Teaching and analytical laboratories need a 500 mL separatory funnel to part two liquids that do not mix. The user fills it, closes it, turns it over, shakes it, vents the vapour, lets the layers settle and runs off the lower one through a stopcock. The boundary must be in plain view and easy to cut sharply. The stopcock must hold any setting by itself and must not drip when shut.

The funnel meets water, ethanol, dichloromethane and dilute hydrochloric acid. A trace of laboratory grease in the sample is acceptable. It comes apart without tools for washing and autoclaving. Parts that wear or break should follow ASTM sizes where these exist.

The maker is a laboratory-glass firm that can press, blow, cut, grind, anneal and print glass. Its suppliers offer moulded and machined plastics, rubber, turned and sheet metal, wire goods and fasteners.

| Target or limit | Value |
|---|---|
| Yearly volume | 4,000 |
| Total room when closed | at least 650 mL |
| Width of boundary with 10 mL of lower layer left | at most 35 mm |
| Time to drain 500 mL of water | at most 1 minute |
| Height, closed | at most 400 mm |
| Mass, empty | at most 350 g |
| Vapour pressure between ventings | 0.5 bar |
| Torque to turn the stopcock | at most 200 N mm |
| Temperature, including autoclave | 0 to 121 °C |
| Support ring it hangs in | 75 to 85 mm opening |
| Receiving flask | 12 mm clear neck, entered by at least 50 mm |
| Stoppers already in the laboratories | ASTM E675 size 27: 27.1 mm at the wide end, 21.5 mm ground, taper 1:10 |

# The design

**What shaking and draining ask for**

1. **Loads.** Vapour at 0.5 bar is 0.05 N/mm². On the 24.95 mm small end of the neck socket it lifts the stopper with 24 N, and with 29 N if it creeps up to the 27.1 mm mouth. The same vapour can creep into the stopcock and push its moving part out. With 500 mL of water in it, the funnel weighs about 8 N.

2. **Material.** The boundary must be seen through the wall, and dichloromethane attacks most clear plastics. Borosilicate glass 3.3 is clear, resists all the listed liquids and stands 121 °C.

**A body that narrows the boundary**

3. **Pear, not globe.** In a globe of 50 mm inner radius, the last 10 mL is a pool 55 mm across, which fails the 35 mm limit. A cone at 18° from the axis holds 10 mL in its lowest 45 mm, where it is 29 mm across. A 12° cone would be sharper, but for the same volume the closed funnel would stand about 50 mm taller, which uses up the height limit. I keep 18°, tangent to a ball of 52 mm outer radius.

4. **Room.** The cone holds about 345 mL and the ball above it about 378 mL. With 500 mL in it the funnel is about 70% full, which leaves space to shake.

5. **Wall of 2 mm.** At the top of the cone the hoop stress is 0.05 × 47.5 / (2 × cos 18°) = 1.25 MPa, against the 7 MPa or so allowed in this glass. A 3 mm wall would add about 94 g to a 300 g funnel and break the mass limit.

**A stopcock that stays tight hot and cold**

6. **Glass plug or PTFE plug.** A PTFE plug needs no grease, which is a real advantage. But a 50 K rise swells a 17 mm plug by about 0.1 mm, and even in a 1:5 seat it rides out 0.5 mm. A plug of the vessel's own glass grows with its seat. The brief accepts a trace of grease, so I choose glass.

7. **Seat.** ASTM E675 gives a 1:10 taper, 17 mm across at the hole and 40 mm long, so it runs from 15 to 19 mm.

8. **Bore of 4 mm.** Half the volume lies above a head of about 140 mm, which gives 1.65 m/s. With a flow factor of 0.7, 12.6 mm² passes about 14.5 mL/s, so 500 mL takes about 35 s. A 2 mm bore has a quarter of the area and would take over 2 minutes. The ports in the barrel are 5 mm, so the hole stays clear if the plug seats 0.5 mm off.

9. **Quarter turn.** At 90° about 8.6 mm of ground land lies between hole and port. The handle is parallel to the hole, so upright means open.

**Keeping the plug seated**

10. **How hard to pull.** Vapour over the whole seat pushes with 0.05 × π/4 × (19² − 15²) = 5.3 N. Torque sets the upper limit: with greased friction of 0.13, 200 N mm is reached at 9 N of pull. I aim between them, at 6.2 N.

11. **Spring and clip.** A clip alone leaves play, and 0.3 mm along a 1:10 taper opens a gap of 0.015 mm all round. A nut leaves the pull to the user's hand. A spring between the barrel's end and a clip on the plug's tail keeps the pull steady and comes off without tools.

12. **Conical spring.** A straight spring that fits the 10 mm tail would enter the 15.6 mm mouth of the barrel and push on the plug's own shoulder, so it would not draw the plug in. The cone's wide turn, 16.5 mm mean, lands on the barrel's end face; its close turns clear the tail by 0.25 mm a side. No washer is needed. With 1 mm wire and 2.5 open turns the rate is 1.24 N/mm; 18 mm free and 13 mm fitted gives 6.2 N.

13. **Hairpin clip.** It is bent from the same 1 mm wire and pushed sideways into a groove with an 8 mm root. Just above the tail's axis its legs close to 7.2 mm, so they must spread to let go. A 3.4 mm throat below stops it. An eye gives a grip.

**Neck, stopper and stem**

14. **Stopper.** It has the size 27 cone and is hollow, which saves about 18 g. A coin head 26 mm across gives grip for the twist. The palm holds it against vapour; a latch would be one more thing to undo at each filling and draining.

15. **Stem.** It is 10.5 mm across and cut at 45°, so that it drains from one point against a beaker's wall. The stopcock axis is 76 mm above the tip, which leaves 55 mm below the handle's lower end.

**How each piece is made at 4,000 a year**

- **Vessel:** blown from tube on a glass lathe, with neck, throat, barrel and stem sealed on. A mould for the pear would still leave these seals to make. They ask for 4 mm fillets at the barrel. Both seats are ground after annealing, since heat would spoil their fit.
- **Stopper:** blown and closed from tube, head sealed on, annealed, cone ground. It keeps 2.5 mm of wall under the ground face.
- **Plug:** tooled from rod, handle sealed on, annealed, cone and groove ground. The hole is core-drilled and chamfered to 5 mm at both ends.
- **Spring:** stainless spring steel 301, wound on a wire former. The open turns are set to a pitch of 5.96 mm for the 18 mm free length, then the spring is passivated.
- **Clip:** the same steel, bent, tumbled and passivated. Inside bend radii are 1.5 mm or more.
- **Bought in:** glass tube and rod, stopcock grease, and the spring and clip, made to drawing by a wire-goods supplier.

**Putting it together**

1. Wash all abrasive off the ground faces.
2. Grease the plug and push it into the wide end of the barrel.
3. Slip the spring over the tail, wide end first.
4. Hold the handle, press the spring back until the groove shows, and push the clip in up to its throat.
5. Fit the stopper; test with water upright and upside down.

**Check against the brief**

| Target | Verdict |
|---|---|
| Room of 650 mL | Met: about 720 mL |
| Boundary of 35 mm | Met: 29 mm |
| Drain in 1 minute | About 35 s by estimate; to be tested |
| Height of 400 mm | Met: about 352 mm |
| Mass of 350 g | Met: about 300 g |
| 0.5 bar | Wall met, at 1.25 MPa; plug open until its spring pulls harder; tightness of both seats to be tested |
| Torque of 200 N mm | 137 to start and 105 running, by estimate; to be tested |
| Holds its setting, no drip | Friction holds it; drip to be tested |
| 0 to 121 °C | Met by the materials; autoclave it apart, so that the cones cannot seize |
| Ring of 75 to 85 mm | The cone rests in both. The 79.5 mm plug passes straight through 85 mm but must be tilted through 75 mm; to be tested |
| Flask neck | Met: under 12 mm across for 55 mm |
| Size 27 stoppers | Met; a 0.5 mm lead-in at the mouth lies within the 21.5 mm |
| ASTM sizes | Met for both seats |
| No tools | Met by the layout; the clip's pull, about 6 N by estimate, to be tested |
| 4,000 a year | Not shown: lathe and grinding time per funnel to be worked out against the maker's capacity |

**Weak spots**

- The margin of the spring over the vapour is 0.8 N before the spring's own tolerances, and it is gone once the plug has worn 0.7 mm deeper. The taper's friction can't hold the plug in while it turns to vent. This stays open: before release the spring must be made to pull harder, within the 9 N that the torque allows, and a wear limit set for the plug.
- A pull of about 16 N on the handle lifts the plug and it weeps; while it is being turned, about 6 N does. A harder spring raises both. Only the closed-up spring stops it, after about 8.9 mm.
- The stopcock has no end stop; at 180° it is open again.
- Nothing but the palm holds the stopper against vapour, which pushes with up to 29 N. The buyer must be asked whether that will do or a latch has to be added.
- A clip forced over the plain tail takes a set.
- Acid on the spring or clip must be rinsed off.

design.py (build123d, millimetres) builds the pieces and their assembly, and ends with product, the parts list, where each made piece names the folder of its shop programs. Its other words: bodies: what moves as one, the first standing still; joints: a tree, each at 0 in the pose drawn; holds_by: the pair that keeps a setting, or hand, or load; flexible: thin and springy; stops: copies that meet at the end of a range; springs: their two ends; order: each copy with the way it comes from, and how far; show: about six seconds of the product at work; stands: false if it is held, hung or bolted down; comes_out: pulls right out; bends: pressed aside as the other moves; yearly: how many are made in a year; spec: the ratings, loads, sizes and flows of such a product.

FILE: design.py
"""Squibb separatory funnel, 500 mL, with a size 27 stopper and a 4 mm glass stopcock."""
from math import acos, cos, degrees, radians, sin, tan

from build123d import *


GLASS, SPRING_WIRE = "borosilicate glass 3.3", "stainless spring steel 301"
TAPER = 1 / 20  # on the radius: every ground cone is 1:10, and sits home in its seat; a hand wedges it by under 0.001
EDGE_R, LEAD_IN = 1, 0.5
EDGE_BREAK = 0.3  # at the barrel's small mouth and the rims of the groove

# Barrel: ASTM E675 standard taper stopcock, bore 4
BORE, SEAT_D, BARREL_L = 4, 17, 40
PORT_D = 5  # wider than the plug's hole, which stays clear if the plug seats 0.5 off
COCK_Z = 76  # its axis above the tip of the stem
BARREL_D, SEAL_R = 24, 4
SMALL_RIM_D, SMALL_RIM_CREST, SMALL_RIM_W = 24.5, 2, 4  # crest and width from the barrel's end
LARGE_RIM_D, LARGE_RIM_CREST, LARGE_RIM_W = 29, 3.5, 4.5
RIM_R = 2

# Neck: ASTM E675 standard taper stopper, size 27
SOCKET_D, SOCKET_L = 27.1, 21.5
MOUTH_Z = 320
NECK_TOP_D, NECK_FOOT_D = 32, 31
LIP_D, LIP_H = 36.5, 4.5

# Bulb, throat and stem
BULB_R, BULB_Z = 52, 246
WALL = 2
CONE_ANGLE, SHOULDER_ANGLE = 18, 20  # from the axis, and from level
KNEE_Z, KNEE_R = 108, 40
THROAT_Z, THROAT_D, THROAT_BORE = 97, 11.5, 6.5
STEM_D, STEM_BORE, TIP_ANGLE, TIP_R = 10.5, 7, 45, 0.5
SWELL_FROM, SWELL_TO = 45, 57  # the stem thickens toward its seal

# Stopper, from the mouth of the socket
DOME_H, DOME_MID = 6.5, (10.5, 4)
COLLAR_D, COLLAR_H = 13.5, 3
HEAD_D, HEAD_Z = 26, 19.5
HEAD_T, HEAD_EDGE_R = 8, 3.5
FOOT_H, STOPPER_WALL = 2.5, 2.5

# Plug, along its axis from the cross hole
PLUG_PROUD = 0.5
PLUG_SHORT = 1  # the cone ends inside the barrel, clear of the spring when it has worn in
BORE_MOUTH_D = 5  # the cross hole is chamfered at both ends
TAIL_D, TAIL_END = 10, -38
SHANK_D, SHANK_X, SHANK_R = 9, 26, 5
HUB_D, HUB_START, HUB_END = 10, 30.5, 41.5
HANDLE_X, HANDLE_SPAN, HANDLE_ROOT_D, HANDLE_TIP_D = 35.5, 41, 9.5, 6
GROOVE_D, GROOVE_W = 8, 1.5

# Retainer: a conical spring, wound left-hand, and a hairpin clip
WIRE = 1
SPRING_WIDE_D, SPRING_SMALL_D, SPRING_L = 17.5, 12.5, 13  # the wide turn spans the barrel's bore, the small ones centre on the tail
SEAT_WIND, OPEN_WIND, CLOSE_WIND = 240, 900, 720  # degrees: flat on the barrel, open and narrowing, close round the tail
CLOSE_PITCH = 1.05
SPRING_FREE, WIRE_G = 18, 70000  # free length, and the wire's shear modulus
SPRING_PRESS = 0.3
CLIP_BELOW, CLIP_ABOVE = 11, 13
CATCH_ANGLE, STOP_ANGLE = 20, 50  # the bows wrap the groove so far above and below its axis
BEND_R, FLARE_ANGLE = 2, 5

POINT_Z = TIP_R - TIP_R / tan(radians(90 - TIP_ANGLE) / 2)  # of the bevel as cut, before the flame rounds it
BARREL_END = BARREL_L / 2
CLIP_X = -BARREL_END - SPRING_L - WIRE / 2
GROOVE_X = CLIP_X - WIRE / 2  # the flank that the clip bears on
WIDE_R, SMALL_R = (SPRING_WIDE_D - WIRE) / 2, (SPRING_SMALL_D - WIRE) / 2
SPRING_RATE = WIRE_G * WIRE**4 / (16 * OPEN_WIND / 360 * (WIDE_R + SMALL_R) * (WIDE_R**2 + SMALL_R**2))
PRELOAD = SPRING_RATE * (SPRING_FREE - SPRING_L)
CLOSE_RISE = CLOSE_PITCH * CLOSE_WIND / 360
PLUG_LIFT = SPRING_L - CLOSE_RISE - 2 * WIRE  # until the spring is solid, with its open turns nested
BOW_R = (GROOVE_D + WIRE) / 2
KNEE_OUT, KNEE_DOWN = (BOW_R + BEND_R) * cos(radians(STOP_ANGLE)), (BOW_R + BEND_R) * sin(radians(STOP_ANGLE))
EYE_H = CLIP_BELOW - WIRE / 2 - KNEE_DOWN
EYE_R = (KNEE_OUT**2 + EYE_H**2 - BEND_R**2) / (2 * (EYE_H + BEND_R))  # tangent to both knees
EYE_ANGLE = degrees(acos(KNEE_OUT / (EYE_R + BEND_R)))  # by which the eye closes past a half circle
WAIST_Z = (BOW_R + BEND_R) * sin(radians(CATCH_ANGLE))
TIP_L = (CLIP_ABOVE - WAIST_Z) / cos(radians(FLARE_ANGLE)) - BEND_R * tan(radians(FLARE_ANGLE))


def seat_r(x):
    return SEAT_D / 2 + TAPER * x


def socket_r(depth):
    return SOCKET_D / 2 - TAPER * depth


# Profiles of the glass: (r, z) is a corner, (r, z, R) a rounded one, (r, z, rm, zm) an arc through (rm, zm).
# stock is the glass that is left for grinding.
def pear(ball_r, throat_r, neck_r, neck_fillet):
    """From throat to neck: a ball, with the cone and the shoulder tangent to it."""
    def ball(latitude):
        return ball_r * cos(radians(latitude)), BULB_Z + ball_r * sin(radians(latitude))

    cone, shoulder = radians(CONE_ANGLE), radians(SHOULDER_ANGLE)
    knee = ball_r / cos(cone) - (BULB_Z - KNEE_Z) * tan(cone)
    neck_z = BULB_Z + ball_r / cos(shoulder) - neck_r * tan(shoulder)
    return [(throat_r, THROAT_Z, SEAL_R), (knee, KNEE_Z, KNEE_R), ball(-CONE_ANGLE),
            (*ball(90 - SHOULDER_ANGLE), *ball(0)), (neck_r, neck_z, neck_fillet)]


def vessel_outside():
    neck = NECK_TOP_D / 2
    return [(0, POINT_Z), (STEM_D / 2, POINT_Z), (STEM_D / 2, SWELL_FROM), (THROAT_D / 2, SWELL_TO),
            *pear(BULB_R, THROAT_D / 2, NECK_FOOT_D / 2, WALL),
            (neck, MOUTH_Z - LIP_H, EDGE_R), (neck, MOUTH_Z, LIP_D / 2, MOUTH_Z - LIP_H / 2), (0, MOUTH_Z)]


def vessel_room(stock=0):
    """Open from tip to mouth; it narrows to the two ports where it crosses the barrel."""
    port, blend = SEAT_D / 2 + WALL, BARREL_D / 2 + SEAL_R
    return [(0, -1), (STEM_BORE / 2, -1), (STEM_BORE / 2, COCK_Z - blend, 2 * SEAL_R), (PORT_D / 2, COCK_Z - port, WALL),
            (PORT_D / 2, COCK_Z + port, WALL), (THROAT_BORE / 2, COCK_Z + blend, 2 * SEAL_R),
            *pear(BULB_R - WALL, THROAT_BORE / 2, socket_r(SOCKET_L), 2 * WALL),
            (socket_r(SOCKET_L) - stock, MOUTH_Z - SOCKET_L), (socket_r(LEAD_IN) - stock, MOUTH_Z - LEAD_IN),
            (socket_r(0) + 2 * LEAD_IN, MOUTH_Z + LEAD_IN), (0, MOUTH_Z + LEAD_IN)]


def barrel_outside():
    small, large = SMALL_RIM_W - BARREL_END, BARREL_END - LARGE_RIM_W
    return [(0, -BARREL_END), (SMALL_RIM_D / 2, -BARREL_END, EDGE_R), (SMALL_RIM_D / 2, SMALL_RIM_CREST - BARREL_END, RIM_R),
            (BARREL_D / 2 + TAPER * small, small, RIM_R), (BARREL_D / 2 + TAPER * large, large, EDGE_R),
            (LARGE_RIM_D / 2, BARREL_END - LARGE_RIM_CREST, RIM_R), (LARGE_RIM_D / 2, BARREL_END, RIM_R), (0, BARREL_END)]


def barrel_room(stock=0):
    small, large = EDGE_BREAK - BARREL_END, BARREL_END - LEAD_IN
    left, right = -BARREL_END - EDGE_BREAK, BARREL_END + LEAD_IN
    return [(0, left), (seat_r(small) + 2 * EDGE_BREAK, left), (seat_r(small) - stock, small),
            (seat_r(large) - stock, large), (seat_r(right) + 2 * LEAD_IN, right), (0, right)]


def stopper_outside(stock=0):
    foot, collar = SOCKET_L + FOOT_H, DOME_H + COLLAR_H
    return [(0, -foot), (socket_r(foot) + stock, -foot, FOOT_H), (socket_r(0) + stock, 0),
            (COLLAR_D / 2, DOME_H, *DOME_MID), (COLLAR_D / 2, collar, EDGE_R), (0, collar + COLLAR_H)]


def stopper_room():  # blown hollow
    floor, roof = SOCKET_L + FOOT_H - STOPPER_WALL, DOME_H - STOPPER_WALL
    return [(0, -floor), (socket_r(floor) - STOPPER_WALL, -floor, STOPPER_WALL), (socket_r(0) - STOPPER_WALL, 0, STOPPER_WALL),
            (COLLAR_D / 2, roof, STOPPER_WALL), (0, roof)]


def head_outside():
    face = HEAD_T / 2
    return [(0, -face), (HEAD_D / 2, -face, HEAD_EDGE_R), (HEAD_D / 2, face, HEAD_EDGE_R), (0, face)]


def groove(stock=0):
    root, outer, inner = GROOVE_D / 2 + stock, GROOVE_X + stock, GROOVE_X + GROOVE_W - stock
    return [(TAIL_D / 2, outer, EDGE_BREAK), (root, outer, WIRE / 2 - stock), (root, inner, WIRE / 2 - stock), (TAIL_D / 2, inner, EDGE_BREAK)]


def plug_outside(stock=0):
    tail, hub = TAIL_D / 2, HUB_D / 2
    small, large = PLUG_SHORT - BARREL_END, PLUG_PROUD + BARREL_END
    return [(0, TAIL_END), (tail, TAIL_END, EDGE_R), *groove(stock),
            (tail, small, LEAD_IN), (seat_r(small) + stock, small, LEAD_IN), (seat_r(large) + stock, large, EDGE_R),
            (SHANK_D / 2, SHANK_X, SHANK_R), (SHANK_D / 2, HUB_START - EDGE_R, EDGE_R), (hub, HUB_START, EDGE_R),
            (hub, HUB_END, hub - LEAD_IN), (0, HUB_END)]


def handle_outside():
    tip, end = HANDLE_TIP_D / 2, HANDLE_SPAN / 2
    return [(0, -end), (tip, -end, tip), (HANDLE_ROOT_D / 2, 0, HANDLE_SPAN), (tip, end, tip), (0, end)]


def winding(length=SPRING_L + SPRING_PRESS):
    """The spring from its wide end, at this length: degrees wound, first radius, last radius, pitch."""
    rise = length - WIRE - CLOSE_RISE
    return [(SEAT_WIND, WIDE_R, WIDE_R, 0), (OPEN_WIND, WIDE_R, SMALL_R, rise * 360 / OPEN_WIND),
            (CLOSE_WIND, SMALL_R, SMALL_R, CLOSE_PITCH)]


def turned(profile, plane=Plane.XY):
    """A profile revolved about the normal of the plane."""
    with BuildPart() as body:
        with BuildSketch(Plane.XZ) as section:
            with BuildLine():
                for start, end in zip(profile, profile[1:] + profile[:1]):
                    if len(end) == 4:
                        ThreePointArc(start[:2], end[2:], end[:2])
                    else:
                        Line(start[:2], end[:2])
            make_face()
            for r, z, radius in (corner for corner in profile if len(corner) == 3):
                fillet(section.vertices().sort_by_distance((r, z))[0], radius)
        revolve(axis=Axis.Z)
    return plane * body.part


def make_vessel():
    cock = Plane.YZ.shift_origin((0, 0, COCK_Z))
    tip = Plane((-STEM_D / 2, 0, POINT_Z), z_dir=Vector(0, 0, 1).rotate(Axis.Y, -TIP_ANGLE))
    with BuildPart() as vessel:
        add(turned(vessel_outside()))
        add(turned(barrel_outside(), cock))
        fillet(vessel.edges(Select.NEW).filter_by(GeomType.BSPLINE), SEAL_R)  # the seals of throat and stem
        add(turned(vessel_room()), mode=Mode.SUBTRACT)
        add(turned(barrel_room(), cock), mode=Mode.SUBTRACT)
        split(bisect_by=tip)  # drip tip, ASTM E1096
        fillet(vessel.faces().filter_by(tip).edges(), TIP_R)  # fire-polished
    return vessel.part


def make_stopper():
    with BuildPart() as stopper:
        add(turned(stopper_outside()))
        fillet(stopper.edges().filter_by_position(Axis.Z, DOME_H, DOME_H), EDGE_R)  # the foot of the collar
        add(turned(head_outside(), Plane.XZ.shift_origin((0, 0, HEAD_Z))))
        fillet(stopper.edges(Select.NEW), EDGE_R)  # the seal of the head
        add(turned(stopper_room()), mode=Mode.SUBTRACT)
    return stopper.part


def make_plug():
    with BuildPart() as plug:
        add(turned(plug_outside(), Plane.YZ))
        add(turned(handle_outside(), Plane.XY.shift_origin((HANDLE_X, 0, 0))))
        fillet(plug.edges(Select.NEW), EDGE_R)  # the seals of the handle
        with Locations(Plane.XY.offset(SEAT_D / 2), -Plane.XY.offset(-SEAT_D / 2)):
            CounterSinkHole(BORE / 2, BORE_MOUTH_D / 2, counter_sink_angle=90)  # parallel to the handle, so upright is open
    return plug.part


def make_spring():
    """Its wide turn bears on the barrel and its close turns on the clip: it draws the plug into its seat with 6 N."""
    angle, z, points = 180 + SEAT_WIND, WIRE / 2, []
    for wind, first, last, pitch in winding():
        points += [Vector(first + (last - first) * a / wind, 0, z + pitch * a / 360).rotate(Axis.Z, angle - a)
                   for a in range(10 if points else 0, wind + 1, 10)]
        angle, z = angle - wind, z + pitch * wind / 360
    with BuildPart() as spring:
        with BuildLine():
            coil = Spline(points)
        with BuildSketch(Plane(coil @ 0, z_dir=coil % 0)):
            Circle(WIRE / 2)
        sweep(path=coil, is_frenet=True)
    return spring.part


def make_clip():
    """A hairpin: an eye to pull, a narrow throat that stops it on the groove, a bow in each leg, and flared tips as a lead-in."""
    with BuildPart() as clip:
        with BuildLine() as path:
            eye = JernArc((0, WIRE / 2 - CLIP_BELOW), (1, 0), EYE_R, 90 + EYE_ANGLE)
            knee = JernArc(eye @ 1, eye % 1, BEND_R, -EYE_ANGLE - STOP_ANGLE)
            bow = JernArc(knee @ 1, knee % 1, BOW_R, STOP_ANGLE + CATCH_ANGLE)
            waist = JernArc(bow @ 1, bow % 1, BEND_R, -CATCH_ANGLE - FLARE_ANGLE)
            tip = PolarLine(waist @ 1, TIP_L, 90 - FLARE_ANGLE)
            mirror(about=Plane.YZ)
        with BuildSketch(Plane(tip @ 1, z_dir=tip % 1)):
            Circle(WIRE / 2)
        sweep(path=path.wire())
    return clip.part


if __name__ == "__main__":
    assembly = Compound(children=[
        Location((0, 0, 0)) * make_vessel(),  # Vessel-1
        Location((0, 0, MOUTH_Z)) * make_stopper(),  # Stopper-1
        Location((0, 0, COCK_Z)) * make_plug(),  # Plug-1
        Location((-BARREL_END, 0, COCK_Z), (0, -90, 0)) * make_spring(),  # Spring-1
        Location((CLIP_X, 0, COCK_Z), (90, 90, 0)) * make_clip(),  # Clip-1
    ])

HANDLE, HEAD = [HANDLE_X, 0, COCK_Z + 15], [0, 0, MOUTH_Z + HEAD_Z]
DRAG, BREAKAWAY = (friction * PRELOAD / TAPER for friction in (0.1, 0.13))  # N, on the greased seat: running, and from rest
TORQUE, START_TORQUE = round(DRAG * SEAT_D / 2), round(BREAKAWAY * SEAT_D / 2)
TURN_PLUG = {"joint": "stopcock.turn", "grip": "Plug-1", "at": HANDLE, "hold": "Vessel-1",
             "by": ["Spring-1", ["Plug-1", "Vessel-1"], "grease"], "source": "worked"}
HOLD_STOPPER = {"grip": "Stopper-1", "at": HEAD, "hold": "Vessel-1", "by": [["Stopper-1", "Vessel-1"]], "source": "worked"}
SLIDE_CLIP = {"joint": "clip", "grip": "Clip-1", "at": [CLIP_X, 0, COCK_Z - CLIP_BELOW], "hold": "Vessel-1",
              "by": [["Clip-1", "Plug-1"], ["Clip-1", "Spring-1"]], "source": "worked"}

product = {
    "name": "Squibb separatory funnel 500 mL with glass stopcock",
    "yearly": 4000,
    "pieces": {  # the ground cones of the glass are matt, not clear
        "Vessel": {"folder": "vessel", "material": GLASS, "finish": "clear"},
        "Stopper": {"folder": "stopper", "material": GLASS, "finish": "clear"},
        "Plug": {"folder": "plug", "material": GLASS, "finish": "clear"},
        "Spring": {"folder": "spring", "material": SPRING_WIRE, "finish": "stainless steel", "flexible": True},
        "Clip": {"folder": "clip", "material": SPRING_WIRE, "finish": "stainless steel", "flexible": True},
    },
    # The spring lies loose on the tail, and may turn with the plug or stay
    "bodies": {"vessel": ["Vessel-1"], "plug": ["Plug-1", "Spring-1"], "clip": ["Clip-1"], "stopper": ["Stopper-1"]},
    "joints": [
        # The plug turns all round, and lifts until the spring is solid; with the clip off it comes right out
        {"name": "stopcock", "type": "turn-slide", "on": "vessel", "moves": "plug", "at": [0, 0, COCK_Z], "axis": [1, 0, 0],
         "range": {"slide": [0, PLUG_LIFT]}, "holds_by": ["Plug-1", "Vessel-1"]},
        # The clip can also be turned in its groove
        {"name": "clip", "type": "slide", "on": "plug", "moves": "clip", "at": [CLIP_X, 0, COCK_Z], "axis": [0, 0, -1],
         "range": [0, 20], "comes_out": True, "holds_by": ["Clip-1", "Plug-1"]},
        {"name": "stopper", "type": "turn-slide", "on": "vessel", "moves": "stopper", "at": [0, 0, MOUTH_Z], "axis": [0, 0, 1],
         "range": {"slide": [0, 35]}, "comes_out": True, "holds_by": ["Stopper-1", "Vessel-1"]},
    ],
    "stops": [{"joint": "stopcock.slide", "at": 0, "between": ["Plug-1", "Vessel-1"]},
              {"joint": "clip", "at": 0, "between": ["Clip-1", "Plug-1"]},
              {"joint": "stopper.slide", "at": 0, "between": ["Stopper-1", "Vessel-1"]}],
    "bends": [["Clip-1", "Plug-1"], ["Spring-1", "Clip-1"]],
    # The spring's outer end bears on the clip, and the clip on the plug's groove
    "springs": [{"copy": "Spring-1", "from": ["vessel", [-BARREL_END, 0, COCK_Z]], "to": ["plug", [-BARREL_END - SPRING_L, 0, COCK_Z]]}],
    "order": [
        {"put": ["Vessel-1"]},
        {"put": ["Plug-1"], "from": [1, 0, 0], "travel": 65},
        {"put": ["Spring-1"], "from": [-1, 0, 0], "travel": 25},
        {"put": ["Clip-1"], "from": [0, 0, -1], "travel": 25},
        {"put": ["Stopper-1"], "from": [0, 0, 1], "travel": 35},
    ],
    "show": [
        {"move": {"stopcock.turn": 90}, "seconds": 1},
        {"move": {"stopper.slide": 35}, "seconds": 0.9},
        {"move": {"stopper.slide": 0}, "seconds": 0.9},
        {"move": {"stopper.turn": 20}, "seconds": 0.5},
        {"move": {"stopper.slide": 35, "stopper.turn": 0}, "seconds": 0.9},
        {"move": {"stopcock.turn": 0}, "seconds": 1.2},
        {"move": {"stopper.slide": 0}, "seconds": 0.9},
    ],
    "stands": False,  # it hangs in a support ring, which is not part of it
    "spec": {
        # It works at room pressure: 0.5 bar is dichloromethane's vapour between two ventings, with 25 N of the palm on the stopper
        "size": [104, 104, 352], "grams": 300, "bar": 0.5, "loads": [{"in": "Vessel-1", "bar": 0.5}],
        "mates": [],
        "wetted": ["Vessel-1", "Plug-1", "Stopper-1"], "range_c": [0, 121],
        "meets": ["water", "ethanol", "dichloromethane", "hydrochloric acid", "autoclave"],
        "flows": [{"of": "water", "bar": 0.5, "in": [0, 0, BULB_Z + 45], "out": [0, 0, STEM_D], "bore": BORE,
                   "open": {"stopcock.turn": 0}, "shut": {"stopcock.turn": 90}}],
        "acts": [
            {"act": "shut the stopcock", "from": 0, "to": 90,
             "curve": [[0, 0], [2, START_TORQUE], [6, TORQUE], [90, TORQUE]], **TURN_PLUG},
            {"act": "ground joint: stopper out, to fill or drain", "joint": "stopper.slide", "from": 0, "to": 35,
             "curve": [[0, 8], [0.2, 0.25], [35, 0.25]], **HOLD_STOPPER},
            {"act": "ground joint: stopper in", "joint": "stopper.slide", "from": 35, "to": 0,
             "curve": [[35, -0.25], [0.2, -0.25], [0, 10]], **HOLD_STOPPER},
            {"act": "twist the stopper tight", "joint": "stopper.turn", "from": 0, "to": 20,
             "curve": [[0, 20], [15, 100], [20, 150]], **HOLD_STOPPER},
            {"act": "lift", "mate": "support ring", "grip": "Vessel-1", "at": [0, 0, MOUTH_Z - SOCKET_L / 2], "from": 0, "to": 200,
             "by": ["weight", "500 mL of water"], "curve": [[0, 7.9], [200, 7.9]], "source": "worked"},
            {"act": "open the stopcock, to vent or drain", "from": 90, "to": 0,
             "curve": [[90, 0], [88, START_TORQUE], [84, TORQUE], [0, TORQUE]], **TURN_PLUG},
            {"act": "lift the plug off its seat, to spread the grease", "joint": "stopcock.slide", "from": 0, "to": 3, "grip": "Plug-1",
             "at": [HANDLE_X, 0, COCK_Z], "hold": "Vessel-1", "by": ["Spring-1", ["Plug-1", "Vessel-1"], "grease"], "source": "worked",
             "curve": [[0, round(BREAKAWAY, 1)], *[[lift, round(PRELOAD + SPRING_RATE * lift, 1)] for lift in (0.2, 3)]]},
            {"act": "pull the clip off, to clean and grease", "from": 0, "to": 20,
             "curve": [[0, 4.9], [1.1, 6.3], [2.2, 4.8], [3, 3.7], [9, 2.5], [12, 2.5], [13, 0], [20, 0]], **SLIDE_CLIP},
            {"act": "push the clip on, up to its throat", "from": 20, "to": 0,
             "curve": [[20, 0], [13, 0], [12, 2.5], [9, 2.5], [3, 5.7], [1.1, 2.7], [0.1, 1.9], [0, 10]], **SLIDE_CLIP},
        ],
    },
}
